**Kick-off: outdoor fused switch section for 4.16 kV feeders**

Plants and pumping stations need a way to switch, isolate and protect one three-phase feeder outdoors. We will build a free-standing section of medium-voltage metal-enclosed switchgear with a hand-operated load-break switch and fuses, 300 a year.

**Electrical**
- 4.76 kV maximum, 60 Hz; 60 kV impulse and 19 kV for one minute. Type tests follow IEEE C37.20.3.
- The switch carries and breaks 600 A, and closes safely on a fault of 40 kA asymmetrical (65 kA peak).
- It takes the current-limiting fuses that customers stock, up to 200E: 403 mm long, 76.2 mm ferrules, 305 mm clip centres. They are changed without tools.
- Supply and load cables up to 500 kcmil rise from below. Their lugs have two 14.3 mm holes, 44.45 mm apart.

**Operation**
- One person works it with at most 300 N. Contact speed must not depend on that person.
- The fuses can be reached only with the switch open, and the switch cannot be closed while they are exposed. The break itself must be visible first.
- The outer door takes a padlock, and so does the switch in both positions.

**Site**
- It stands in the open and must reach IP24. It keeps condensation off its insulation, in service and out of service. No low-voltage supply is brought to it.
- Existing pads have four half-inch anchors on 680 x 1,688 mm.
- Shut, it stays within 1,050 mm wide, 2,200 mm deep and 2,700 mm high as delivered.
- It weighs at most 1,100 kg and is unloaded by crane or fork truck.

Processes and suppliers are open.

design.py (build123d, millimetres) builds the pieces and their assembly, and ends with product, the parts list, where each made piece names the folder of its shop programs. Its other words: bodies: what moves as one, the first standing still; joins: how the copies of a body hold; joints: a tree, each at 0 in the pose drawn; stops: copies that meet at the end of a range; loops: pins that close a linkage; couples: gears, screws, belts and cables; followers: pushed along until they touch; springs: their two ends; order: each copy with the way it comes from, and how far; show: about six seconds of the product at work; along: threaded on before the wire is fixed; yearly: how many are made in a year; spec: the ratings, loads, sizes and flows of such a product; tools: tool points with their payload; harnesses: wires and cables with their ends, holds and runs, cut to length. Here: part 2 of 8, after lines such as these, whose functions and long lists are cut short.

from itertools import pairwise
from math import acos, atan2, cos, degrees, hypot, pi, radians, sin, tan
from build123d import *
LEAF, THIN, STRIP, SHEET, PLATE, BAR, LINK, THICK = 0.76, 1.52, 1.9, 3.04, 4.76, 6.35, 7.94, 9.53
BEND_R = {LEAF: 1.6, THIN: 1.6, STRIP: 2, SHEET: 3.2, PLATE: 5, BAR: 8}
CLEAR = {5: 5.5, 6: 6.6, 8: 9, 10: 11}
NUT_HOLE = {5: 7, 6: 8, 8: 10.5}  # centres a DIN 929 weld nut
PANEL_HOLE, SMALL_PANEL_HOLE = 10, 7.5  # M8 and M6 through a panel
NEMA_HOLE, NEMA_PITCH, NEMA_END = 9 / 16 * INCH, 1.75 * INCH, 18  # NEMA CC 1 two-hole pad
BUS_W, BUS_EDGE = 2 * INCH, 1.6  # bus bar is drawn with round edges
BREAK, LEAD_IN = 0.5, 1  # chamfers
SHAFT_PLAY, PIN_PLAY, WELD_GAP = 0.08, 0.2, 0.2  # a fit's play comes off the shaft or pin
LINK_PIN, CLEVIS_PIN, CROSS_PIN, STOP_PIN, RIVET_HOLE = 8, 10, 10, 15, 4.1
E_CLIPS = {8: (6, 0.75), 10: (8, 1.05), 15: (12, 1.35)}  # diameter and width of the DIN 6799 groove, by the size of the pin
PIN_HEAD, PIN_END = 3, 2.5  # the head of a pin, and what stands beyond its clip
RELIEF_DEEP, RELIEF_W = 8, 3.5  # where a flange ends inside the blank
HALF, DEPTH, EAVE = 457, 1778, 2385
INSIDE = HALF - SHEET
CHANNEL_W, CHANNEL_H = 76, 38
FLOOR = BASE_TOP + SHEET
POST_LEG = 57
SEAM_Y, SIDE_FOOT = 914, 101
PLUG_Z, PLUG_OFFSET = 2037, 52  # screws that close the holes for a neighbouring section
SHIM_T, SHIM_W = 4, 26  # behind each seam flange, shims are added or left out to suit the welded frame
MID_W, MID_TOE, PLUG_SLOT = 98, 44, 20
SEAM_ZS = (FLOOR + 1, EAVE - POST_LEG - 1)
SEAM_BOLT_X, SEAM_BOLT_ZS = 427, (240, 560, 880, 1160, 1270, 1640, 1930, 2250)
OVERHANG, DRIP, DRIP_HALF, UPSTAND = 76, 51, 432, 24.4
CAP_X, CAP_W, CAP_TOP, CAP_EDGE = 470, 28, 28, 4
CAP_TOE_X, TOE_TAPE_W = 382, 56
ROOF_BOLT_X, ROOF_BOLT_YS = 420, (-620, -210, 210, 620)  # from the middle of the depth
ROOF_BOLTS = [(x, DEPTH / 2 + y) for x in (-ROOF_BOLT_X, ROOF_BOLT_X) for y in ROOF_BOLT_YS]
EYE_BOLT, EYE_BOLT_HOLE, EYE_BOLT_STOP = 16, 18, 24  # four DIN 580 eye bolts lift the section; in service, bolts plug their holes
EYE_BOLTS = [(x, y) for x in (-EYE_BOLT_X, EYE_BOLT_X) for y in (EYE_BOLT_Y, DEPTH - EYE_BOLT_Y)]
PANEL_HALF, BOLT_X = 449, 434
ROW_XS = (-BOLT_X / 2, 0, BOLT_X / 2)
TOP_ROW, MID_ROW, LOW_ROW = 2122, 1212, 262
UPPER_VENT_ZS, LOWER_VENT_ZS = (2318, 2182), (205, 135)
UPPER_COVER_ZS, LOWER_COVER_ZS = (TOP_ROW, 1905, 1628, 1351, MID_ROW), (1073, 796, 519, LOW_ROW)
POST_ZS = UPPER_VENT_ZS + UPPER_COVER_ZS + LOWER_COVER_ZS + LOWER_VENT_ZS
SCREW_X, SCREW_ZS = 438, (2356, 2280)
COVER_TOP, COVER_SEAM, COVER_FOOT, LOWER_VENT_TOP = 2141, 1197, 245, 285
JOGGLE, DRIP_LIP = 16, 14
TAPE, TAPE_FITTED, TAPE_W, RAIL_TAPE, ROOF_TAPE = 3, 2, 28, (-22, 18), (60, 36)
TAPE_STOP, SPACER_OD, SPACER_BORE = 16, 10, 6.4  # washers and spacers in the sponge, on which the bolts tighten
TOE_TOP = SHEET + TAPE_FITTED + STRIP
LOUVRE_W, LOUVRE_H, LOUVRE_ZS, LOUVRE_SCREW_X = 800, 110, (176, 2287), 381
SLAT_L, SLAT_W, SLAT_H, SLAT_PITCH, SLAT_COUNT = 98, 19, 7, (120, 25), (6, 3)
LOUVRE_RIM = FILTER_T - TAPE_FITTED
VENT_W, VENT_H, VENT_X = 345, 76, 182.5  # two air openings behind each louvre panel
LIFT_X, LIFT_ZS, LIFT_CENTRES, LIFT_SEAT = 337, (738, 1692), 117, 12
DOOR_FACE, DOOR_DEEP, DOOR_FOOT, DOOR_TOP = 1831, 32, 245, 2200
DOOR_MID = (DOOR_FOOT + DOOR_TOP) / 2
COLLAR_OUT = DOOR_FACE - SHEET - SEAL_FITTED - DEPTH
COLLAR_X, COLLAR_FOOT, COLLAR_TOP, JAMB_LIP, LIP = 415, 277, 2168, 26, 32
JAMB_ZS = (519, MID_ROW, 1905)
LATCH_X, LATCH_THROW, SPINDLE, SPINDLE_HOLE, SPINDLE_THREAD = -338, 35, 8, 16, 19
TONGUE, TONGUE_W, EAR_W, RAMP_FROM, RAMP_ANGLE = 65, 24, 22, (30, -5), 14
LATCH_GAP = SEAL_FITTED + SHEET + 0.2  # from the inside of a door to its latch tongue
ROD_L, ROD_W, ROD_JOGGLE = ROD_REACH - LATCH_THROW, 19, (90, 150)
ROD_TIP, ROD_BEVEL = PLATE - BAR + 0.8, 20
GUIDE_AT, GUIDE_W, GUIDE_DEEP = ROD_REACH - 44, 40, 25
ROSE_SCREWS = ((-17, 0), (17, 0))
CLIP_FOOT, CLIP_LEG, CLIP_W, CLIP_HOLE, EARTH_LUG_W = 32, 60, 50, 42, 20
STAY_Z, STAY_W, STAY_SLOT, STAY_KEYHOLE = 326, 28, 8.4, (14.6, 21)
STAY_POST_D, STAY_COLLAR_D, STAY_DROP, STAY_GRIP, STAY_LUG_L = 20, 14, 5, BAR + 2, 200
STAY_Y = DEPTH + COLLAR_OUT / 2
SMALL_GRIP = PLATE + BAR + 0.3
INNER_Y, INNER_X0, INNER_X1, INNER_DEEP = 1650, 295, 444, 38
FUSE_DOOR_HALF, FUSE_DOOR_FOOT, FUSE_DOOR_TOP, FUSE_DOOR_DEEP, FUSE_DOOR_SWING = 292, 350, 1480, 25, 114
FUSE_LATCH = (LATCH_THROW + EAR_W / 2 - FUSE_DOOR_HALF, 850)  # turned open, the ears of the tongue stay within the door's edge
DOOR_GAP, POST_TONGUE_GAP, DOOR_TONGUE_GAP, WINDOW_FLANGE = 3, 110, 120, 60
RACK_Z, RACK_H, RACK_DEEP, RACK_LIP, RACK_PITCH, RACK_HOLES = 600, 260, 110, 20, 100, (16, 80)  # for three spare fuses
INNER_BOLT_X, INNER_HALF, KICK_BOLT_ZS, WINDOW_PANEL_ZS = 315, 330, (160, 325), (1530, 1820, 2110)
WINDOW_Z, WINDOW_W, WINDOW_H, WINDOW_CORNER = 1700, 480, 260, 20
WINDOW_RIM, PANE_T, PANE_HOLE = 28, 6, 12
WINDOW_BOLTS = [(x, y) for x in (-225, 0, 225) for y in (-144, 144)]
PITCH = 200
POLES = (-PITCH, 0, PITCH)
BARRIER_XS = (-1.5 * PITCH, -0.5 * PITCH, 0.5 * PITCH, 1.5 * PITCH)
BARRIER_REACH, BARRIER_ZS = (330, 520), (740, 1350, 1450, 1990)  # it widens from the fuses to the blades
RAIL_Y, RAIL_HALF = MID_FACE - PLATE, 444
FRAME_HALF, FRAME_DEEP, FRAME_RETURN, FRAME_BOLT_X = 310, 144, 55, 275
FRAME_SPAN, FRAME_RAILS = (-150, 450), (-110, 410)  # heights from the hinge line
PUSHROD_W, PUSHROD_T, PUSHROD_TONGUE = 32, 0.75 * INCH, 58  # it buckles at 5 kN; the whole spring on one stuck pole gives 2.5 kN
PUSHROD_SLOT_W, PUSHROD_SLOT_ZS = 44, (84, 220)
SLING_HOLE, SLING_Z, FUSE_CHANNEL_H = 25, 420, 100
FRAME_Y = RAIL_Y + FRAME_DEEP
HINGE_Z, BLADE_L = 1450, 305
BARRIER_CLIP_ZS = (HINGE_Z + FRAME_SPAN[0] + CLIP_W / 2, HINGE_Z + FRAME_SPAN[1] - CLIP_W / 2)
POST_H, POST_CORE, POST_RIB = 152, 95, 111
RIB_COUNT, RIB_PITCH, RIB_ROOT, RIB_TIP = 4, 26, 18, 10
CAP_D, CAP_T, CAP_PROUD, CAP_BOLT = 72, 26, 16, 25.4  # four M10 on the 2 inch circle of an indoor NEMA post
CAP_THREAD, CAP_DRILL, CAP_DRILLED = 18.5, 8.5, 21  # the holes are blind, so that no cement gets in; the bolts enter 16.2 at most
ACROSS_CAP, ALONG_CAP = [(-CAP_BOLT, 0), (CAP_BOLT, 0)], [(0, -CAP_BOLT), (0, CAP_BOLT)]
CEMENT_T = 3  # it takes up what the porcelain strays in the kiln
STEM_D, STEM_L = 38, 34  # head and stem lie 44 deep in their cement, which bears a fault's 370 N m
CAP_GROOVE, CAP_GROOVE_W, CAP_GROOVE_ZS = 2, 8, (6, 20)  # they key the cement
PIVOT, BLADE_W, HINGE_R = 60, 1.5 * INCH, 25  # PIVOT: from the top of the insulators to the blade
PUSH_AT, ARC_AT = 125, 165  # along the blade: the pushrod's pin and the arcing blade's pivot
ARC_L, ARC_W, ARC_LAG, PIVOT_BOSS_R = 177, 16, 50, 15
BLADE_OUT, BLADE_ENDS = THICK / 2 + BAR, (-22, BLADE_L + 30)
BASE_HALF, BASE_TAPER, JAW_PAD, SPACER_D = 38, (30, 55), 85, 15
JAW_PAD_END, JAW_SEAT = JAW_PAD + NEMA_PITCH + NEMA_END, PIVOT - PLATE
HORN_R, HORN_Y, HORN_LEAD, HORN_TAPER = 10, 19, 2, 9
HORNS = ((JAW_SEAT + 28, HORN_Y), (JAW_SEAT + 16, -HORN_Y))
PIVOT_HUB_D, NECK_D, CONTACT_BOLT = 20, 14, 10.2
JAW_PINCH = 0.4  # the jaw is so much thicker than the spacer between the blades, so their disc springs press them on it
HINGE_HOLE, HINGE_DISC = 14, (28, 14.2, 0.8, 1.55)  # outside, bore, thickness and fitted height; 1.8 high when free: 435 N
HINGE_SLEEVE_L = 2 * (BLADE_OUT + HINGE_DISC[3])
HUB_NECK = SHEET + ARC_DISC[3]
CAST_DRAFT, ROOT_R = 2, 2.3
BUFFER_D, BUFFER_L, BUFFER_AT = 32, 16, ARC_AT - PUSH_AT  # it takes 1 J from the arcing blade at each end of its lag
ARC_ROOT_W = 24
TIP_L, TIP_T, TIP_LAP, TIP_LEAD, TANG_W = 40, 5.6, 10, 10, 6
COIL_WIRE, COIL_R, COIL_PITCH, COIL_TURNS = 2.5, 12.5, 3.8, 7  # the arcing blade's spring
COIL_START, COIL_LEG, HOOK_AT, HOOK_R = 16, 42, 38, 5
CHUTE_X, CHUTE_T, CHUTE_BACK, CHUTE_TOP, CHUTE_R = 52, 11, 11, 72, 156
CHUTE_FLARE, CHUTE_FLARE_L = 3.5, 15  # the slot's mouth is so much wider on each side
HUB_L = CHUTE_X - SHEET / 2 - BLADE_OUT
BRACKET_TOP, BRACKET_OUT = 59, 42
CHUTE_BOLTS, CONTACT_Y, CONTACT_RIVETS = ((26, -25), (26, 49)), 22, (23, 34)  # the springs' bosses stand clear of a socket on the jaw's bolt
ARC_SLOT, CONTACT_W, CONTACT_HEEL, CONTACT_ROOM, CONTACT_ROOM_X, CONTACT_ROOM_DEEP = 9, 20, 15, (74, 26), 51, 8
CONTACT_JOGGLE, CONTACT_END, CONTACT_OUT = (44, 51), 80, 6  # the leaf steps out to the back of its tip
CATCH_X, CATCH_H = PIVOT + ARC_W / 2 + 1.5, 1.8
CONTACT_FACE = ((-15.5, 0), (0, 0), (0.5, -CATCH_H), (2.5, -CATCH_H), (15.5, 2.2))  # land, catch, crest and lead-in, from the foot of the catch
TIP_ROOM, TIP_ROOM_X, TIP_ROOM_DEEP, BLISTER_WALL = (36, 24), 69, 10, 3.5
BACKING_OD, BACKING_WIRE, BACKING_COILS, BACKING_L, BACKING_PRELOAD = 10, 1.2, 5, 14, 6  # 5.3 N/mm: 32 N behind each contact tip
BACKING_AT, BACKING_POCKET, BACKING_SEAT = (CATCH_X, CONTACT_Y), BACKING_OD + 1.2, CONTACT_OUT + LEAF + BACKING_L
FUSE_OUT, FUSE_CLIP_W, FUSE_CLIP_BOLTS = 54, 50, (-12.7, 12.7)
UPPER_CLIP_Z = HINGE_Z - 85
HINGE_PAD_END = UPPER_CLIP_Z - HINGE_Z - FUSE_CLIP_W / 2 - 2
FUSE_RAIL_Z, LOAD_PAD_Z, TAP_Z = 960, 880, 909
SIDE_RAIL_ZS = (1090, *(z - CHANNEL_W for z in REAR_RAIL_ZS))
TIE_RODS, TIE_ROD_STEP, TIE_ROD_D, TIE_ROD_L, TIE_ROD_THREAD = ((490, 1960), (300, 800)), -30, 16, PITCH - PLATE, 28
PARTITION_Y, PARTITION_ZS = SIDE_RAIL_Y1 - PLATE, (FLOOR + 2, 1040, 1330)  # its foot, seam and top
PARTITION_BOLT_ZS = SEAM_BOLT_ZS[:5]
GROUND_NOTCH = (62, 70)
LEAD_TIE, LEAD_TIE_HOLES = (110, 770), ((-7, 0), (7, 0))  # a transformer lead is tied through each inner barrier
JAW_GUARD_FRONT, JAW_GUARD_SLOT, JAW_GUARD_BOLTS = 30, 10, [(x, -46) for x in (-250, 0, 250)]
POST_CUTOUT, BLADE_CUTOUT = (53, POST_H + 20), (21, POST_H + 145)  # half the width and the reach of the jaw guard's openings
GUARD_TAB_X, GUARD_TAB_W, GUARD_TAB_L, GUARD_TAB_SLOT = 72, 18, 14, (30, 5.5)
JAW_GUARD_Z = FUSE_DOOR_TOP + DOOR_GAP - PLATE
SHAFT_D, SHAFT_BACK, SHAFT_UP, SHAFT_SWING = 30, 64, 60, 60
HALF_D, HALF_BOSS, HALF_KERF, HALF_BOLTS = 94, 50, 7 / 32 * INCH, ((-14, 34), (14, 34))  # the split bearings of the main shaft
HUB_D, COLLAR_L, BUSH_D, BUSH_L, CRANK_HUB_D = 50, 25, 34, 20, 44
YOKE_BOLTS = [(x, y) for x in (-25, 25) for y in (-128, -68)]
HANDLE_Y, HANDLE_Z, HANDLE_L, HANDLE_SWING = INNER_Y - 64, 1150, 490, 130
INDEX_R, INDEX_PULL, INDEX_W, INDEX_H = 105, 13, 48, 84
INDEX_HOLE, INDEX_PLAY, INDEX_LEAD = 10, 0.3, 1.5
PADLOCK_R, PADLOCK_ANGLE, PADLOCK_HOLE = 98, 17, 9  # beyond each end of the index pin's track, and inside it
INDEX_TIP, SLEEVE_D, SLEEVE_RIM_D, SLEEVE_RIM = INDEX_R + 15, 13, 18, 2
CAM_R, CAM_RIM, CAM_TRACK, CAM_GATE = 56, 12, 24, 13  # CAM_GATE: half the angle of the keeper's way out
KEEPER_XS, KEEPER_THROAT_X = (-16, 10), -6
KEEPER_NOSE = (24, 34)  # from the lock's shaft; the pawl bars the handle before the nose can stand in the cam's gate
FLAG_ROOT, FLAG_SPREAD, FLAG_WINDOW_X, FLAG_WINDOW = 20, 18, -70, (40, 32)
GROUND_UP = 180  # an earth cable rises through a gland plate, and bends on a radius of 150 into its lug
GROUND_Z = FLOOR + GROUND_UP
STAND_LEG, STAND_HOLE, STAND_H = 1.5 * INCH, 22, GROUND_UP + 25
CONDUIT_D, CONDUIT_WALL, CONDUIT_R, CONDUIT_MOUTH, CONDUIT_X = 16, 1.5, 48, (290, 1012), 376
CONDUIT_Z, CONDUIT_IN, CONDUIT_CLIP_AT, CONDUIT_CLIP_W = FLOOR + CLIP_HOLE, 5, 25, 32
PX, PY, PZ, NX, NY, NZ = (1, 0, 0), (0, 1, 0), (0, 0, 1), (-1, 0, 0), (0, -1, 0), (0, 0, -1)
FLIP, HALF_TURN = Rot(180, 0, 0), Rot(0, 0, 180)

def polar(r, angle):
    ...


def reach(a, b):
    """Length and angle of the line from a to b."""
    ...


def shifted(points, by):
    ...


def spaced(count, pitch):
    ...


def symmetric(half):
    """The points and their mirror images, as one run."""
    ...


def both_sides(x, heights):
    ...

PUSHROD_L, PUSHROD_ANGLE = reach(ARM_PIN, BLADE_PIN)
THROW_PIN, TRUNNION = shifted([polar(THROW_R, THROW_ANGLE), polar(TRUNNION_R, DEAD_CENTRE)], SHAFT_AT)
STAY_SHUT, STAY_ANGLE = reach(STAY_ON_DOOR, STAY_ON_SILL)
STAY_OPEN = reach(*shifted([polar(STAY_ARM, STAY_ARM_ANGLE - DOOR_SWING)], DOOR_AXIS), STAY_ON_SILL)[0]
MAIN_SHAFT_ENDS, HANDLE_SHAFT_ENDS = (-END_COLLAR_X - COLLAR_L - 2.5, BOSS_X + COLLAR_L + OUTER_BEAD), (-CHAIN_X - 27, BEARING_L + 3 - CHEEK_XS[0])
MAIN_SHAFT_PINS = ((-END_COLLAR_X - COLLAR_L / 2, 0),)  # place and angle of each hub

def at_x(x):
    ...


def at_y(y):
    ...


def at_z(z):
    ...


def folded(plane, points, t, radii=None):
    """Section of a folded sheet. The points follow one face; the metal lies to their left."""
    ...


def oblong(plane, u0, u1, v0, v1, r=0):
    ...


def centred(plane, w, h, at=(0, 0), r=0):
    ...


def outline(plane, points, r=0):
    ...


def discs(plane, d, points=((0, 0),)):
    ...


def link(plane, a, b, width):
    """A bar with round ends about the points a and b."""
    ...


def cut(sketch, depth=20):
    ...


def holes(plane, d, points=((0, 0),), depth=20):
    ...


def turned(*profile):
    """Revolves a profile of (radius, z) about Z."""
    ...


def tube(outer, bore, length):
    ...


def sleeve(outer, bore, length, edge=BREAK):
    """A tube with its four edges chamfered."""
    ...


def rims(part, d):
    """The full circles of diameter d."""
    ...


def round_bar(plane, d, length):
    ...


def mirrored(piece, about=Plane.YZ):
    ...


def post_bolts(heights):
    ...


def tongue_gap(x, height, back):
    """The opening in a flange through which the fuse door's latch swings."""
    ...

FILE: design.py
def make_index_bracket():
    back = INNER_Y - HANDLE_Y
    with BuildPart() as part:
        extrude(folded(at_y(-INDEX_H / 2), [(INDEX_TIP, INDEX_W), (back, INDEX_W), (back, 0), (INDEX_TIP, 0)], SHEET), INDEX_H, PY)
        holes(at_z(0), INDEX_HOLE, [(INDEX_R, 0)], 2 * INDEX_W)
        holes(at_z(0), PADLOCK_HOLE, [polar(PADLOCK_R, side * PADLOCK_ANGLE) for side in (-1, 1)], 2 * INDEX_W)
    return part.part


def weld_clip(width, hole):
    """An angle that is welded on by its foot."""
    with BuildPart() as part:
        extrude(folded(at_y(-width / 2), [(0, CLIP_LEG), (0, 0), (CLIP_FOOT, 0)], SHEET), width, PY)
        holes(at_x(0), hole, [(0, CLIP_HOLE)])
    return part.part


def make_clip_angle():
    return weld_clip(CLIP_W, CLEAR[8])  # carries a barrier


def make_earth_lug():
    return weld_clip(EARTH_LUG_W, CLEAR[6])


def make_conduit_clip():
    return weld_clip(CONDUIT_CLIP_W, CONDUIT_D + WELD_GAP)


def make_ground_stand():
    """Rolled angle, welded on end to the floor."""
    with BuildPart() as part:
        extrude(oblong(at_z(0), 0, STAND_LEG, 0, STAND_LEG), STAND_H, PZ)
        cut(oblong(at_z(0), PLATE, STAND_LEG, PLATE, STAND_LEG), STAND_H)
        holes(at_x(0), CLEAR[8], [(STAND_HOLE, GROUND_UP)])
    return part.part


# ================================================================ Skin
def side_sheet(seam):
    """Wraps a corner post at y = 0, which alone locates it, and is flanged inward short of the seam."""
    length, (low, high) = seam - SHIM_T / 2, SEAM_ZS
    with BuildPart() as part:
        extrude(folded(at_z(SIDE_FOOT), [(0, length - 0.3), (0, 0), (POST_LEG + 2, 0)], SHEET), EAVE - SIDE_FOOT, PZ)
        cut(oblong(at_x(0), length - RELIEF_DEEP, length, low - RELIEF_W, high + RELIEF_W))
        extrude(folded(at_z(low), [(MID_TOE + SHEET, length), (0, length), (0, length - RELIEF_DEEP)], SHEET), high - low, PZ)
        holes(at_y(0), PANEL_HOLE, [(HALF - BOLT_X, z) for z in POST_ZS])
        holes(at_y(0), CLEAR[6], [(HALF - SCREW_X, z) for z in SCREW_ZS])
        holes(at_y(length), PANEL_HOLE, [(HALF - SEAM_BOLT_X, z) for z in SEAM_BOLT_ZS])
        holes(at_x(0), CLEAR[6], [(seam - PLUG_OFFSET, PLUG_Z)])
    return part.part


def make_rear_side_a():
    return side_sheet(SEAM_Y)


def make_rear_side_b():
    return mirrored(make_rear_side_a())


def make_front_side_a():
    return side_sheet(DEPTH - SEAM_Y)


def make_front_side_b():
    return mirrored(make_front_side_a())


def make_roof():
    y0, y1 = -OVERHANG, DEPTH + OVERHANG
    with BuildPart() as part:
        extrude(folded(at_y(y0), [(-HALF, UPSTAND), (-HALF, 0), (HALF, 0), (HALF, UPSTAND)], SHEET), y1 - y0, PY)
        for y in (y0, y1):
            cut(oblong(at_z(0), -DRIP_HALF - RELIEF_W, DRIP_HALF + RELIEF_W, y - RELIEF_DEEP, y + RELIEF_DEEP))
        extrude(folded(at_x(-DRIP_HALF), [(y1, SHEET - DRIP), (y1, SHEET), (y0, SHEET), (y0, SHEET - DRIP)], SHEET), 2 * DRIP_HALF, PX)
        holes(at_z(0), PANEL_HOLE, ROOF_BOLTS)
        holes(at_z(0), EYE_BOLT_HOLE, EYE_BOLTS)
    return part.part


def toe_holes(small, large):
    holes(at_z(0), small, [(ROOF_BOLT_X, y) for y in ROOF_BOLT_YS])
    holes(at_z(0), large, shifted(EYE_BOLTS[2:], (0, -DEPTH / 2)))


def make_roof_cap():
    """Covers the upturned side of the roof, and that of a neighbouring section. Its toe lies on sponge tape."""
    points = [(CAP_X, CAP_EDGE), (CAP_X, CAP_TOP), (CAP_X - CAP_W, CAP_TOP), (CAP_X - CAP_W, TOE_TOP), (CAP_TOE_X, TOE_TOP)]
    with BuildPart() as part:
        extrude(folded(at_y(0), points, STRIP), DEPTH / 2 + OVERHANG, both=True)
        toe_holes(PANEL_HOLE, EYE_BOLT_HOLE)
    return part.part


def vent_opening(z):
    """The air openings and the holes for weld nuts behind a louvre panel."""
    for x in (-VENT_X, VENT_X):
        cut(centred(at_y(0), VENT_W, VENT_H, (x, z), 6))
    holes(at_y(0), NUT_HOLE[6], both_sides(LOUVRE_SCREW_X, [z]))


UPPER_COVER_BOLTS = both_sides(BOLT_X, UPPER_COVER_ZS) + [(x, z) for z in (TOP_ROW, MID_ROW) for x in ROW_XS]
LOW_ROW_BOLTS = [(x, LOW_ROW) for x in (-BOLT_X, 0, BOLT_X)]
LOWER_COVER_BOLTS = both_sides(BOLT_X, LOWER_COVER_ZS[:-1])
REAR_BOLTS = UPPER_COVER_BOLTS + LOW_ROW_BOLTS + LOWER_COVER_BOLTS + both_sides(BOLT_X, UPPER_VENT_ZS + LOWER_VENT_ZS) + both_sides(SCREW_X, SCREW_ZS)


def lift_screws(z):
    return both_sides(LIFT_X, (z - LIFT_CENTRES / 2, z + LIFT_CENTRES / 2))


def make_upper_vent_panel():
    edge = COVER_TOP + 1
    points = [(-SHEET, edge), (-SHEET, edge + DRIP_LIP), (0, edge + DRIP_LIP + JOGGLE), (0, EAVE)]
    with BuildPart() as part:
        extrude(folded(at_x(-PANEL_HALF), points, SHEET), 2 * PANEL_HALF, PX)
        vent_opening(LOUVRE_ZS[1])
        holes(at_y(0), PANEL_HOLE, both_sides(BOLT_X, UPPER_VENT_ZS))
        holes(at_y(0), CLEAR[5], both_sides(SCREW_X, SCREW_ZS))
    return part.part


def make_lower_vent_panel():
    with BuildPart() as part:
        extrude(oblong(at_y(0), -PANEL_HALF, PANEL_HALF, SIDE_FOOT, LOWER_VENT_TOP, 2), SHEET, NY)
        vent_opening(LOUVRE_ZS[0])
        holes(at_y(0), PANEL_HOLE, both_sides(BOLT_X, LOWER_VENT_ZS) + LOW_ROW_BOLTS)
    return part.part


def make_upper_cover():
    with BuildPart() as part:
        extrude(oblong(at_y(0), -PANEL_HALF, PANEL_HALF, COVER_SEAM, COVER_TOP, 2), SHEET, NY)
        holes(at_y(0), PANEL_HOLE, UPPER_COVER_BOLTS)
        holes(at_y(0), CLEAR[6], lift_screws(LIFT_ZS[1]))
    return part.part


def make_lower_cover():
    points = [(-SHEET, COVER_FOOT), (-SHEET, LOWER_VENT_TOP + 2), (0, LOWER_VENT_TOP + 2 + JOGGLE), (0, COVER_SEAM - 0.5)]
    with BuildPart() as part:
        extrude(folded(at_x(-PANEL_HALF), points, SHEET), 2 * PANEL_HALF, PX)
        holes(at_y(0), PANEL_HOLE, LOWER_COVER_BOLTS + LOW_ROW_BOLTS)
        holes(at_y(0), CLEAR[6], lift_screws(LIFT_ZS[0]))
    return part.part


def slat():
    """The hood of one louvre, standing on z = 0 and open along its lower edge."""
    l, w = SLAT_L / 2, SLAT_W / 2
    with BuildPart() as part:
        extrude(outline(at_x(-l), [(-w, 0), (w, 0), (-w, SLAT_H)]), SLAT_L, PX)
        extrude(outline(at_y(-w), [(-l, 0), (l, 0), (l - SLAT_H, SLAT_H), (SLAT_H - l, SLAT_H)]), SLAT_W, PY, mode=Mode.INTERSECT)
    return part.part


def make_louvre_panel():
    x, y, rim, bend, hood = LOUVRE_W / 2, LOUVRE_H / 2, -LOUVRE_RIM, BEND_R[THIN] + THIN, slat()
    with BuildPart() as part:
        extrude(folded(at_x(bend - x), [(y, rim), (y, THIN), (-y, THIN), (-y, rim)], THIN), 2 * (x - bend), PX)
        extrude(folded(at_y(bend - y), [(x, rim), (x, THIN), (-x, THIN), (-x, rim)], THIN), 2 * (y - bend), PY)
        with GridLocations(*SLAT_PITCH, *SLAT_COUNT):
            add(Pos(0, 0, THIN) * hood)
            add(hood, mode=Mode.SUBTRACT)
        holes(at_z(0), CLEAR[6], both_sides(LOUVRE_SCREW_X, [0]))
    return part.part


def make_header():
    points = [(0, EAVE), (0, COLLAR_TOP - SHEET), (COLLAR_OUT - SHEET, COLLAR_TOP - SHEET), (COLLAR_OUT - SHEET, COLLAR_TOP - LIP)]
    with BuildPart() as part:
        extrude(folded(at_x(-PANEL_HALF), points, SHEET), 2 * PANEL_HALF, PX)
        vent_opening(LOUVRE_ZS[1])
        holes(at_y(0), PANEL_HOLE, both_sides(BOLT_X, UPPER_VENT_ZS))
    return part.part


def make_sill():
    points = [(SHEET, SIDE_FOOT), (SHEET, COLLAR_FOOT), (COLLAR_OUT, COLLAR_FOOT), (COLLAR_OUT, COLLAR_FOOT + LIP)]
    with BuildPart() as part:
        extrude(folded(at_x(-PANEL_HALF), points, SHEET), 2 * PANEL_HALF, PX)
        vent_opening(LOUVRE_ZS[0])
        holes(at_y(0), PANEL_HOLE, both_sides(BOLT_X, (LOWER_VENT_ZS[1], LOW_ROW)))
    return part.part


def make_jamb_a():
    low, high = COLLAR_FOOT + SHEET + 0.5, COLLAR_TOP - SHEET - 0.5
    points = [(PANEL_HALF, SHEET), (COLLAR_X, SHEET), (COLLAR_X, COLLAR_OUT), (COLLAR_X - JAMB_LIP, COLLAR_OUT)]
    with BuildPart() as part:
        extrude(folded(at_z(low), points, SHEET), high - low, PZ)
        for z in (COLLAR_FOOT, COLLAR_TOP):
            cut(oblong(at_x(COLLAR_X), COLLAR_OUT - RELIEF_DEEP, COLLAR_OUT, z - LIP - 0.5, z + LIP + 0.5), 2 * LIP)
        holes(at_y(0), PANEL_HOLE, [(BOLT_X, z) for z in JAMB_ZS])
    return part.part


def make_jamb_b():
    return mirrored(make_jamb_a())


# ================================================================ Doors and inner front
def pan(half, foot, top, deep, t):
    """A sheet with its face on y = 0 and four flanges turned back."""
    bend = BEND_R[t] + t
    extrude(folded(at_z(foot + bend), [(half, -deep), (half, 0), (-half, 0), (-half, -deep)], t), top - foot - 2 * bend, PZ)
    extrude(folded(at_x(bend - half), [(-deep, foot), (0, foot), (0, top), (-deep, top)], t), 2 * (half - bend), PX)


def door_pan(half, foot, top, deep, latch):
    """A door, with the holes for its handle."""
    pan(half, foot, top, deep, SHEET)
    holes(at_y(0), SPINDLE_HOLE, [latch])
    holes(at_y(0), CLEAR[5], shifted(ROSE_SCREWS, latch))


def make_weather_door():
    with BuildPart() as part:
        door_pan(HALF, DOOR_FOOT, DOOR_TOP, DOOR_DEEP, (LATCH_X, DOOR_MID))
    return part.part


def make_fuse_door():
    with BuildPart() as part:
        door_pan(FUSE_DOOR_HALF, FUSE_DOOR_FOOT, FUSE_DOOR_TOP, FUSE_DOOR_DEEP, FUSE_LATCH)
        cut(tongue_gap(-FUSE_DOOR_HALF, DOOR_TONGUE_GAP, FUSE_DOOR_DEEP), 5)
    return part.part


def make_fuse_rack():
    """Welded inside the fuse door. A spare fuse stands in each upper hole, with its boss in the lower one."""
    width, places = len(POLES) * RACK_PITCH, [(x, -RACK_DEEP / 2) for x in spaced(len(POLES), RACK_PITCH)]
    with BuildPart() as part:
        extrude(folded(at_x(-width / 2), [(-RACK_DEEP, RACK_LIP), (-RACK_DEEP, 0), (0, 0), (0, RACK_H), (-RACK_DEEP, RACK_H)], STRIP), width, PX)
        for z, d in zip((0, RACK_H), RACK_HOLES):
            holes(at_z(z), d, places)
    return part.part


def make_latch_tongue():
    ears = ((0, -LATCH_THROW), (0, LATCH_THROW))
    with BuildPart() as part:
        extrude(link(at_z(0), *ears, EAR_W), PLATE, PZ)
        extrude(link(at_z(0), (0, 0), (TONGUE - TONGUE_W / 2, 0), TONGUE_W), PLATE, PZ)
        cut(centred(at_z(0), SPINDLE + PIN_PLAY, SPINDLE + PIN_PLAY))
        holes(at_z(0), LINK_PIN, ears)
        ramp = shifted([(0, 0), (TONGUE_W, 0), polar(TONGUE_W, -RAMP_ANGLE)], (RAMP_FROM[1], PLATE))  # it draws the door in
        cut(outline(at_x(TONGUE), ramp), TONGUE - RAMP_FROM[0])
    return part.part


def latch_rod_blank():
    with BuildPart() as part:
        extrude(folded(at_x(-ROD_W / 2), [(ROD_L, PLATE), (ROD_JOGGLE[1], PLATE), (ROD_JOGGLE[0], -0.1), (-EAR_W / 2, -0.1)], BAR), ROD_W, PX)
        holes(at_z(0), LINK_PIN)
    return part.part


def make_latch_rod():
    """Its tip is bevelled, so that it draws the door in."""
    with BuildPart() as part:
        add(latch_rod_blank())
        cut(outline(at_x(0), shifted([(0, 0), (0, BAR), polar(20, 180 - ROD_BEVEL)], (ROD_L, ROD_TIP))))
    return part.part


def make_rod_guide():
    with BuildPart() as part:
        extrude(oblong(at_z(0), -GUIDE_W / 2, GUIDE_W / 2, -GUIDE_DEEP, 0), PLATE / 2, both=True)
        cut(oblong(at_z(0), -ROD_W / 2 - 1.5, ROD_W / 2 + 1.5, -LATCH_GAP - BAR - 0.3, 1.5 - LATCH_GAP))
    return part.part


def make_wind_stay():
    """It rides on the collar of its post. With the door wide open its keyhole drops over the collar; it is lifted to shut the door."""
    end, (width, length) = STAY_OPEN + (LINK_PIN - PIN_PLAY) / 2, STAY_KEYHOLE
    with BuildPart() as part:
        extrude(link(at_z(0), (0, 0), (STAY_OPEN, 0), STAY_W), BAR, PZ)
        holes(at_z(0), LINK_PIN)
        cut(link(at_z(0), (STAY_SHUT - 3, 0), (end - width, 0), STAY_SLOT))
        cut(link(at_z(0), (end - length + width / 2, 0), (end - width / 2, 0), width))
    return part.part


def make_stay_lug():
    """Welded on edge to the inside of the weather door."""
    root = DOOR_FACE - SHEET - STAY_Y
    with BuildPart() as part:
        extrude(outline(at_z(0), symmetric([(STAY_W / 2, -STAY_W / 2), (STAY_LUG_L / 2, root - 10), (STAY_LUG_L / 2, root)]), 2), PLATE, NZ)
        holes(at_z(0), STAY_SLOT)
    return part.part


def clipped_shank(d, grip):
    """The profile of a pin from the end of its grip, by the groove of its E-clip, to its tip."""
    groove, groove_w = E_CLIPS[d]
    r, end = (d - PIN_PLAY) / 2, -grip - groove_w
    return (r, -grip), (groove / 2, -grip), (groove / 2, end), (r, end), (r, end - PIN_END + BREAK), (r - BREAK, end - PIN_END), (0, end - PIN_END)


def make_stay_post():
    """Welded on the sill by its +Z end."""
    foot, post, collar = STAY_Z - COLLAR_FOOT - SHEET, STAY_POST_D / 2, STAY_COLLAR_D / 2
    with BuildPart() as part:
        turned((0, foot), (post, foot), (post, STAY_DROP), (collar, STAY_DROP), (collar, BREAK), (collar - BREAK, 0), ((LINK_PIN - PIN_PLAY) / 2, 0),
               *clipped_shank(LINK_PIN, STAY_GRIP))
    return part.part


def headed_pin(d, grip):
    """Its head stands on z = 0; an E-clip holds it."""
    head = 0.8 * d
    with BuildPart() as part:
        turned((0, PIN_HEAD), (head - BREAK, PIN_HEAD), (head, PIN_HEAD - BREAK), (head, 0), ((d - PIN_PLAY) / 2, 0), *clipped_shank(d, grip))
    return part.part


def make_link_pin():
    return headed_pin(LINK_PIN, SMALL_GRIP)


def inner_panel(edge, fold, flange, bolt_zs):
    """A sheet that lies on the inner posts, with a flange turned back between them at the height fold."""
    way = 1 if fold > edge else -1
    near = fold - RELIEF_DEEP * way
    extrude(oblong(at_y(0), -INNER_HALF, INNER_HALF, min(edge, near), max(edge, near)), SHEET, PY)
    extrude(folded(at_x(-FUSE_DOOR_HALF), [(SHEET, near), (SHEET, fold), (-flange, fold)][::way], SHEET), 2 * FUSE_DOOR_HALF, PX)
    holes(at_y(0), SMALL_PANEL_HOLE, both_sides(INNER_BOLT_X, bolt_zs))


def make_kick_panel():
    with BuildPart() as part:
        inner_panel(FLOOR + 5, FUSE_DOOR_FOOT - DOOR_GAP, FUSE_DOOR_DEEP, KICK_BOLT_ZS)
    return part.part


def make_window_panel():
    with BuildPart() as part:
        inner_panel(EAVE - 5, FUSE_DOOR_TOP + DOOR_GAP, WINDOW_FLANGE, WINDOW_PANEL_ZS)
        cut(centred(at_y(0), WINDOW_W, WINDOW_H, (0, WINDOW_Z), WINDOW_CORNER))
        holes(at_y(0), CLEAR[6], shifted(WINDOW_BOLTS, (0, WINDOW_Z)))
        holes(at_z(JAW_GUARD_Z), NUT_HOLE[6], JAW_GUARD_BOLTS)
    return part.part


def window_layer(t, hole, open_middle=True):
    with BuildPart() as part:
        extrude(centred(at_z(0), WINDOW_W + 2 * WINDOW_RIM, WINDOW_H + 2 * WINDOW_RIM, r=10), t, PZ)
        if open_middle:
            cut(centred(at_z(0), WINDOW_W, WINDOW_H, r=WINDOW_CORNER))
        holes(at_z(0), hole, WINDOW_BOLTS)
    return part.part


def make_window_gasket():
    """Sponge tape, drawn at its free thickness."""
    return window_layer(TAPE, SPACER_OD)


def make_window_pane():
    return window_layer(PANE_T, PANE_HOLE, open_middle=False)


def make_window_frame():
    return window_layer(SHEET, CLEAR[6])


def make_door_keeper():
    """Welded to the fuse door; it hooks behind the rim of the interlock cam."""
    with BuildPart() as part:
        extrude(oblong(at_z(0), *KEEPER_XS, KEEPER_NOSE[0], INNER_Y - SHEET - HANDLE_Y), PLATE / 2, both=True)
        cut(oblong(at_z(0), KEEPER_THROAT_X, CAM_R, KEEPER_NOSE[1], CAM_R + 3, 2))
    return part.part


# ================================================================ Switch frame and poles
def frame_pan(low, high, post_heights, rail_heights):
    """Its web lies on y = 0, and its cheeks go back to flanges that are bolted to the rails."""
    x, lip = FRAME_HALF, FRAME_HALF - FRAME_RETURN
    points = [(lip, -FRAME_DEEP), (x, -FRAME_DEEP), (x, 0), (-x, 0), (-x, -FRAME_DEEP), (-lip, -FRAME_DEEP)]
    extrude(folded(at_z(low), points, PLATE), high - low, PZ)
    holes(at_y(0), CLEAR[10], post_bolts(post_heights))
    holes(at_y(-FRAME_DEEP), CLEAR[10], both_sides(FRAME_BOLT_X, rail_heights))


def make_switch_frame():
    with BuildPart() as part:
        frame_pan(*FRAME_SPAN, (0, BLADE_L), FRAME_RAILS)
        for x in POLES:
            cut(oblong(at_y(0), x - PUSHROD_SLOT_W / 2, x + PUSHROD_SLOT_W / 2, *PUSHROD_SLOT_ZS, 8))
            for tab in both_sides(GUARD_TAB_X, [JAW_GUARD_Z + PLATE / 2 - HINGE_Z]):
                cut(centred(at_y(0), *GUARD_TAB_SLOT, (x + tab[0], tab[1])))
        cut(link(at_x(0), (-SHAFT_BACK, SHAFT_UP), (-FRAME_DEEP - 20, SHAFT_UP), SHAFT_D + 2), FRAME_HALF + 1)
        holes(at_x(0), HALF_BOSS + PIN_PLAY, [(-SHAFT_BACK, SHAFT_UP)], FRAME_HALF + 1)
        holes(at_x(0), NUT_HOLE[8], [(side * y - SHAFT_BACK, side * z + SHAFT_UP) for y, z in HALF_BOLTS for side in (-1, 1)], FRAME_HALF + 1)
        holes(at_x(-FRAME_HALF), CLEAR[8], shifted(YOKE_BOLTS, (TRUNNION[0] - FRAME_Y, TRUNNION[1] - HINGE_Z)))
        holes(at_y(0), SLING_HOLE, both_sides(PITCH, [SLING_Z]))
        cut(centred(at_y(0), *FLAG_WINDOW, (FLAG_WINDOW_X, SHAFT_UP), 5))  # shows one flag at a time
    return part.part


def make_fuse_channel():
    with BuildPart() as part:
        frame_pan(-FUSE_CHANNEL_H / 2, FUSE_CHANNEL_H / 2, [0], [0])
    return part.part


def cap_pocket():
    """The room for a cap's stem and its cement in the lower end of an insulator, with a bed for the cap's head."""
    with BuildPart() as part:
        for d, top in ((CAP_D, CAP_T), (STEM_D, CAP_T + STEM_L)):
            extrude(discs(at_z(CAP_PROUD), d + 2 * CEMENT_T), top + CEMENT_T - CAP_PROUD, PZ)
        fillet([rim for rim in part.edges().filter_by(GeomType.CIRCLE) if rim.center().Z > CAP_T], CEMENT_T)
    return part.part


def make_insulator():
    """Glazed porcelain post with four ribs; a cap is cemented into a sanded pocket in each end."""
    low, high, core, rib, pocket = CAP_PROUD, POST_H - CAP_PROUD, POST_CORE / 2, POST_RIB / 2, cap_pocket()
    one_rib = ((core, -RIB_ROOT / 2), (rib, -RIB_TIP / 2), (rib, RIB_TIP / 2), (core, RIB_ROOT / 2))
    ribs = [(r, POST_H / 2 + middle + z) for middle in spaced(RIB_COUNT, RIB_PITCH) for r, z in one_rib]
    with BuildPart() as part:
        with BuildSketch(Plane.XZ):
            with BuildLine():
                FilletPolyline((0, low), (core, low), *ribs, (core, high), (0, high), radius=5)
                Line((0, high), (0, low))
            make_face()
        revolve(axis=Axis.Z)
        add([pocket, Pos(0, 0, POST_H) * FLIP * pocket], mode=Mode.SUBTRACT)
    return part.part


def cap_blank():
    r, stem, top = CAP_D / 2, STEM_D / 2, CAP_T + STEM_L
    groove = ((stem, 0), (stem - CAP_GROOVE, 0), (stem - CAP_GROOVE, CAP_GROOVE_W), (stem, CAP_GROOVE_W))
    with BuildPart() as part:
        turned((0, 0), (r, 0), (r, CAP_T), (stem, CAP_T), *(point for z in CAP_GROOVE_ZS for point in shifted(groove, (0, CAP_T + z))), (stem, top), (0, top))
        chamfer(rims(part, CAP_D) + [part.edges().sort_by(Axis.Z)[-1]], LEAD_IN)
    return part.part


def make_insulator_cap():
    with BuildPart() as part:
        add(cap_blank())
        holes(at_z(0), 10, ACROSS_CAP + ALONG_CAP, CAP_THREAD)
        holes(at_z(0), CAP_DRILL, ACROSS_CAP + ALONG_CAP, CAP_DRILLED)
    return part.part


def make_cement():
    with BuildPart() as part:
        add(cap_pocket())
        add(cap_blank(), mode=Mode.SUBTRACT)
    return part.part


def terminal_pad(end, x=0):
    """The foot of a terminal, which narrows to a flat pad that reaches the height end."""
    way, b, w = (1 if end > 0 else -1), BASE_HALF, BUS_W / 2
    half = [(-way * b, way * b), (way * BASE_TAPER[0], way * b), (way * BASE_TAPER[1], way * w), (end, way * w)]
    return outline(at_x(x), half[::-1] + [(y, -z) for y, z in half], 8)


def terminal_body(end, tongue):
    """A cast foot and tongue; the faces that carry current are milled."""
    with BuildPart() as part:
        extrude(terminal_pad(end), THICK, taper=CAST_DRAFT)
        extrude(tongue, THICK / 2, both=True)
        front = part.faces().filter_by(Plane.YZ).sort_by(Axis.X)[1]
        fillet(front.inner_wires()[0].edges(), ROOT_R)
        holes(at_x(0), CLEAR[10], ALONG_CAP)
    return part.part


def finger(x, y, r, base):
    """A finger with a round end about (x, y), which widens by the draft as far as X base."""
    angle = 90 - CAST_DRAFT if base < x else 90 + CAST_DRAFT
    u, v = polar(r, angle)
    foot = v + abs(x + u - base) * tan(radians(CAST_DRAFT))
    with BuildSketch() as sketch:
        with BuildLine():
            Polyline((x + u, y + v), (base, y + foot), (base, y - foot), (x + u, y - v))
            ThreePointArc((x + u, y - v), (x + r if base < x else x - r, y), (x + u, y + v))
        make_face()
    return sketch.sketch


def hinge_tongue():
    return finger(PIVOT, 0, HINGE_R, THICK / 2)


def make_hinge_terminal():
    with BuildPart() as part:
        add(terminal_body(HINGE_PAD_END, hinge_tongue()))
        holes(at_z(0), HINGE_HOLE, [(PIVOT, 0)])
        holes(at_x(0), CLEAR[8], [(UPPER_CLIP_Z - HINGE_Z + y, 0) for y in FUSE_CLIP_BOLTS])
    return part.part

def jaw_tongue():
    with BuildSketch() as sketch:
        for x, y in HORNS:
            add(finger(x, y, HORN_R, THICK / 2))
        add(oblong(at_z(0), THICK / 2, JAW_SEAT, -HORN_Y, HORN_Y))
        add(finger(JAW_SEAT - 4, 0, HORN_Y - HORN_R, 2 * JAW_SEAT), mode=Mode.SUBTRACT)
    return sketch.sketch


def horn_lead_ins():
    """Tapers the tips of the jaw's horns, so that they spread the blades."""
    for x, y in HORNS:
        slope = [(x - HORN_LEAD + run, THICK / 2 - run * tan(radians(HORN_TAPER))) for run in (-25, 25)]
        for side in (-1, 1):
            cut(outline(at_y(y), [(u, side * v) for u, v in (*slope, (slope[1][0], slope[0][1]))]), HORN_Y)


def make_jaw_terminal():
    """The blades meet its long horn first, and their spacer enters its slot."""
    with BuildPart() as part:
        add(terminal_body(JAW_PAD_END, jaw_tongue()))
        horn_lead_ins()
        holes(at_x(0), NEMA_HOLE, [(JAW_PAD, 0), (JAW_PAD + NEMA_PITCH, 0)])
    return part.part


def blade_outline():
    """A little wider than the bar, so that the rounded corners run out of its edges."""
    return oblong(at_z(0), -BLADE_W / 2 - 0.2, BLADE_W / 2 + 0.2, *BLADE_ENDS, 10)


def make_main_blade():
    w, (low, high) = BLADE_W / 2, BLADE_ENDS
    with BuildPart() as part:
        extrude(oblong(at_y(low), -w, w, 0, BAR, BUS_EDGE), high - low, PY)
        extrude(blade_outline(), BAR, PZ, mode=Mode.INTERSECT)
        holes(at_z(0), HINGE_HOLE)
        holes(at_z(0), CONTACT_BOLT, [(0, y) for y in (PUSH_AT, ARC_AT, BLADE_L)])
    return part.part


def make_hinge_sleeve():
    """The blades turn on it. The hinge bolt is drawn tight on its ends, so that its length sets the disc springs."""
    return sleeve(HINGE_HOLE - SHAFT_PLAY, CONTACT_BOLT, HINGE_SLEEVE_L, 0.2)


def make_blade_spacer():
    return sleeve(SPACER_D, CONTACT_BOLT, THICK)


def make_jaw_spacer():
    return sleeve(SPACER_D, CONTACT_BOLT, THICK - JAW_PINCH)


def pivot_hub(length, neck):
    """Bolted on end; its neck carries the arcing blade or the buffer, behind a washer."""
    r = (NECK_D - PIN_PLAY) / 2
    with BuildPart() as part:
        turned((0, 0), (PIVOT_HUB_D / 2, 0), (PIVOT_HUB_D / 2, length), (r, length), (r, length + neck), (0, length + neck))
        chamfer(rims(part, PIVOT_HUB_D), BREAK)
        holes(at_z(0), CONTACT_BOLT, depth=length + neck)
    return part.part


def make_pivot_hub():
    return pivot_hub(HUB_L, HUB_NECK)


def make_buffer_hub():
    return pivot_hub(CHUTE_X - BUFFER_L / 2 - BLADE_OUT, BUFFER_L)


def make_arcing_blade():
    """One ear lies on the buffer at rest, the other when the blade lags most."""
    w, length = ARC_W / 2, ARC_L - TIP_L
    ear = degrees(acos((PIVOT_BOSS_R - w) / BUFFER_AT) - acos((PIVOT_BOSS_R + BUFFER_D / 2) / BUFFER_AT))
    ear_outline = tapered(PIVOT_BOSS_R, BUFFER_AT, w)
    with BuildPart() as part:
        with BuildSketch() as blank:
            for angle in (ear - 90, -ear - 90 - ARC_LAG):
                add(ear_outline, rotation=angle)
            Polygon(*symmetric([(ARC_ROOT_W / 2, 0), (w, length)]), align=None)
            fillet([v for v in blank.vertices() if w < v.Y < length / 2 and w < abs(v.X) < ARC_ROOT_W / 2], 5)
            add(oblong(at_z(0), -TANG_W / 2, TANG_W / 2, 0, length + TIP_LAP, 1))
        extrude(amount=SHEET / 2, both=True)
        holes(at_z(0), NECK_D)
    return part.part


def make_arcing_tip():
    w, t = ARC_W / 2, TIP_T / 2
    with BuildPart() as part:
        extrude(outline(at_y(0), [(w, -t), (w, t), (TIP_LEAD - w, t), (-w, t - 1), (-w, 1 - t), (TIP_LEAD - w, -t)]), TIP_L, PY)
        cut(oblong(at_z(0), -TANG_W / 2 - 0.1, TANG_W / 2 + 0.1, -TIP_LAP, TIP_LAP + 0.1, 1))  # the blade's tang is brazed into this fork
    return part.part


def arcing_spring_path():
    """The end of the spring's tail, its coil, the corner of its hook, and the hook's end. Both legs lie square to the coil's axis."""
    hook = ((ARC_ROOT_W - ARC_W) / 2 * HOOK_AT / (ARC_L - TIP_L) - (ARC_ROOT_W + COIL_WIRE) / 2, HOOK_AT)
    hook_r, hook_angle = reach((0, 0), hook)
    start = degrees(acos((COIL_R + (PIVOT_HUB_D + COIL_WIRE) / 2) / BUFFER_AT)) - 90
    height = COIL_PITCH * (COIL_TURNS + (hook_angle - degrees(acos(COIL_R / hook_r)) - start) / 360)
    coil = Edge.make_helix(COIL_PITCH, height, COIL_R).rotate(Axis.Z, start)
    return coil @ 0 + Vector(polar(COIL_LEG, start - 90)), coil, Vector(*hook, height), Vector(*hook, CHUTE_X + 5 - COIL_START)


def make_arcing_spring():
    """Torsion spring: one leg bears on the buffer's hub, the other hooks behind the arcing blade."""
    tail, coil, knee, end = arcing_spring_path()
    first, last = coil @ 0 - coil % 0, coil @ 1 + coil % 1
    with BuildPart() as part:
        with BuildLine() as wire:
            FilletPolyline(tail, first, coil @ 0, radius=COIL_R)
            add([coil.trim(k / 14, (k + 1) / 14) for k in range(14)])
            FilletPolyline(coil @ 1, last, knee, end, radius=[COIL_R, HOOK_R])
        sweep(discs(Plane(tail, z_dir=first - tail), COIL_WIRE), wire.wire())
    return part.part


def make_chute_bracket():
    out = CHUTE_X + PLATE / 2
    with BuildPart() as part:
        extrude(folded(at_y(-BASE_HALF), [(BRACKET_OUT, out), (0, out), (0, -BASE_HALF)], PLATE), BASE_HALF + BRACKET_TOP, PY)
        holes(at_x(0), CLEAR[10], [(0, -CAP_BOLT), (0, CAP_BOLT)])
        holes(at_z(CHUTE_X), CLEAR[5], CHUTE_BOLTS)
        holes(at_z(CHUTE_X), RIVET_HOLE, [(x, CONTACT_Y) for x in CONTACT_RIVETS])
    return part.part


def make_arcing_contact():
    """Leaf that carries a contact tip, and leads the current to it."""
    (root, knee), out = CONTACT_JOGGLE, CONTACT_OUT
    with BuildPart() as part:
        extrude(folded(at_y(-CONTACT_W / 2), [(CONTACT_HEEL, PLATE / 2), (root, PLATE / 2), (knee, out), (CONTACT_END, out)], LEAF), CONTACT_W, PY)
        holes(at_z(0), RIVET_HOLE, [(x, 0) for x in CONTACT_RIVETS])
    return part.part


def make_contact_tip():
    """Tungsten-copper, on which the arc roots. The arcing tip parts a pair by their lead-ins, and is held behind their catches."""
    face = shifted(CONTACT_FACE, (CATCH_X, TIP_T / 2))
    with BuildPart() as part:
        extrude(outline(at_y(0), [*face, (face[-1][0], CONTACT_OUT), (face[0][0], CONTACT_OUT)]), CONTACT_W / 2, both=True)
    return part.part


def make_backing_spring():
    return tube(BACKING_OD, BACKING_OD - 2 * BACKING_WIRE, BACKING_L)  # the room that its coils take


def chute_blank():
    with BuildPart() as part:
        with BuildSketch() as fan:
            with Locations((CHUTE_BACK, CHUTE_TOP)):
                Circle(CHUTE_R)
                Rectangle(2 * CHUTE_R, 2 * CHUTE_R, align=(Align.MIN, Align.MAX), mode=Mode.INTERSECT)
            fillet(fan.vertices(), 5)
        extrude(amount=CHUTE_T, taper=1)
        blister = centred(at_z(CHUTE_T), *(size + 2 * BLISTER_WALL for size in TIP_ROOM), (TIP_ROOM_X, CONTACT_Y), 5)
        extrude(blister, TIP_ROOM_DEEP + BLISTER_WALL - CHUTE_T, taper=1)
        extrude(discs(at_z(CHUTE_T), BACKING_POCKET + 2 * BLISTER_WALL, [BACKING_AT]), BACKING_SEAT + BLISTER_WALL - CHUTE_T, taper=1)
    return part.part


def arc_slot():
    """Half of the room in which the arcing blade runs; it flares toward the chute's rim."""
    front, foot, half = CHUTE_BACK + CHUTE_R, CHUTE_TOP - CHUTE_R, ARC_SLOT / 2
    throat, beyond = CHUTE_R - CHUTE_FLARE_L, CHUTE_R + CHUTE_FLARE_L
    section = Plane((CHUTE_BACK, CHUTE_TOP), PY, PX)
    with BuildPart() as part:
        revolve(outline(section, [(0, 0), (beyond, 0), (beyond, half + 2 * CHUTE_FLARE), (throat, half), (0, half)]), Axis(section.origin, PZ))
        extrude(oblong(at_z(0), BRACKET_OUT + 0.5, front + 10, foot - 10, BRACKET_TOP + 0.5, 4), CHUTE_T, taper=1, mode=Mode.INTERSECT)
    return part.part


def make_chute_half_a():
    """Moulded of a resin that gives off gas in the arc; the joint face lies on z = 0."""
    with BuildPart() as part:
        add(chute_blank())
        add(arc_slot(), mode=Mode.SUBTRACT)
        extrude(oblong(at_z(0), 0, BRACKET_OUT + 8, -BASE_HALF - 0.3, BRACKET_TOP + 0.3), PLATE / 2, taper=1, mode=Mode.SUBTRACT)
        extrude(centred(at_z(0), *CONTACT_ROOM, (CONTACT_ROOM_X, CONTACT_Y), 2), CONTACT_ROOM_DEEP, taper=1, mode=Mode.SUBTRACT)
        extrude(centred(at_z(0), *TIP_ROOM, (TIP_ROOM_X, CONTACT_Y), 1.5), TIP_ROOM_DEEP, taper=1, mode=Mode.SUBTRACT)
        extrude(discs(at_z(0), BACKING_POCKET, [BACKING_AT]), BACKING_SEAT, taper=1, mode=Mode.SUBTRACT)
        holes(at_z(0), CLEAR[5], CHUTE_BOLTS)
    return part.part


def make_chute_half_b():
    return mirrored(make_chute_half_a(), Plane.XY)


def make_pushrod():
    """Its front end is thinned to a tongue that lies between the blades."""
    ends = ((0, 0), (PUSHROD_L, 0))
    with BuildPart() as part:
        extrude(link(at_z(0), *ends, PUSHROD_W), PUSHROD_T / 2, both=True)
        for low, high in ((-PUSHROD_T, -LINK / 2), (LINK / 2, PUSHROD_T)):
            cut(oblong(at_y(0), PUSHROD_L - PUSHROD_TONGUE, PUSHROD_L + PUSHROD_W, low, high, ROOT_R))
        holes(at_z(0), CLEVIS_PIN + 0.1, ends[:1])
        holes(at_z(0), SPACER_D + 0.25, ends[1:])
    return part.part


def make_barrier():
    (narrow, wide), (foot, low, high, top) = BARRIER_REACH, BARRIER_ZS
    with BuildPart() as part:
        extrude(outline(at_z(0), [(0, foot), (narrow, foot), (narrow, low), (wide, high), (wide, top), (0, top)], 12), PLATE / 2, both=True)
        holes(at_z(0), CLEAR[8], [(CLIP_HOLE, z) for z in (FUSE_RAIL_Z, *BARRIER_CLIP_ZS)])
        holes(at_z(0), CLEAR[5], [*TIE_RODS, *shifted(TIE_RODS, (0, TIE_ROD_STEP)), *shifted(LEAD_TIE_HOLES, LEAD_TIE)])
    return part.part


def make_lower_partition():
    """With the upper one it parts the fuses from the line side, which stays live when the switch is open."""
    (foot, seam, _), (w, h) = PARTITION_ZS, GROUND_NOTCH
    notch = shifted([(0, h / 2), (w, h / 2), (w, -h / 2), (0, -h / 2)], (-RAIL_HALF, GROUND_Z))
    with BuildPart() as part:
        extrude(outline(at_z(0), [(-RAIL_HALF, foot), (RAIL_HALF, foot), (RAIL_HALF, seam), (-RAIL_HALF, seam), *notch], 6), PLATE, PZ)
        holes(at_z(0), PANEL_HOLE, both_sides(SEAM_BOLT_X, PARTITION_BOLT_ZS[:3]))
    return part.part


def make_upper_partition():
    (_, seam, top), x, z = PARTITION_ZS, INSIDE - CHANNEL_H - 3, SIDE_RAIL_ZS[0] + CHANNEL_W / 2 + 3
    with BuildPart() as part:
        extrude(outline(at_z(0), symmetric([(x, seam + 1), (x, z), (RAIL_HALF, z), (RAIL_HALF, top)]), 6), PLATE, PZ)
        holes(at_z(0), PANEL_HOLE, both_sides(SEAM_BOLT_X, PARTITION_BOLT_ZS[3:]))
    return part.part


def make_jaw_guard():
    """A shelf from the window panel to the switch frame, in which its tabs lie: it shuts the fuses off from the live jaws.
    It is slotted for the barriers, the hinge insulators and the blades."""
    (post, post_reach), (blade, blade_reach), gap = POST_CUTOUT, BLADE_CUTOUT, 1
    near, far, front = GUARD_TAB_X - GUARD_TAB_W / 2, GUARD_TAB_X + GUARD_TAB_W / 2, INNER_Y - JAW_GUARD_FRONT - FRAME_Y
    pole = symmetric([(-far, gap), (-far, -GUARD_TAB_L), (-near, -GUARD_TAB_L), (-near, gap),
                      (-post, gap), (-post, post_reach), (-blade, post_reach), (-blade, blade_reach)])
    slot = symmetric([(-JAW_GUARD_SLOT / 2, gap), (-JAW_GUARD_SLOT / 2, BARRIER_REACH[1] + 6)])
    cuts = sorted([(x, pole) for x in POLES] + [(x, slot) for x in BARRIER_XS[1:3]])
    edge = [(-FUSE_DOOR_HALF, gap), *(point for x, shape in cuts for point in shifted(shape, (x, 0))), (FUSE_DOOR_HALF, gap)]
    with BuildPart() as part:
        extrude(outline(at_z(0), shifted(edge + symmetric([(FUSE_DOOR_HALF, front)]), (0, FRAME_Y - INNER_Y)), 4), PLATE, PZ)
        holes(at_z(0), SMALL_PANEL_HOLE, JAW_GUARD_BOLTS)
    return part.part


def make_tie_rod():
    """Bolted between two barriers."""
    with BuildPart() as part:
        Cylinder(TIE_ROD_D / 2, TIE_ROD_L)
        for end in (-1, 1):
            holes(at_z(end * TIE_ROD_L / 2), 5, depth=TIE_ROD_THREAD)
    return part.part


# ================================================================ Drive
def cross_hole(z):
    holes(at_y(0), CROSS_PIN, [(0, z)], HUB_D)


def shaft(start, end, pins):
    """Ground bar along Z, cross-drilled at each (place, angle) of pins."""
    bar = round_bar(at_z(start), SHAFT_D - SHAFT_PLAY, end - start)
    with BuildPart() as part:
        add(bar)
        for z, angle in pins:
            holes(Plane((0, 0, z), z_dir=polar(1, angle + 90)), CROSS_PIN)
    return part.part


def make_main_shaft():
    return shaft(*MAIN_SHAFT_ENDS, MAIN_SHAFT_PINS)
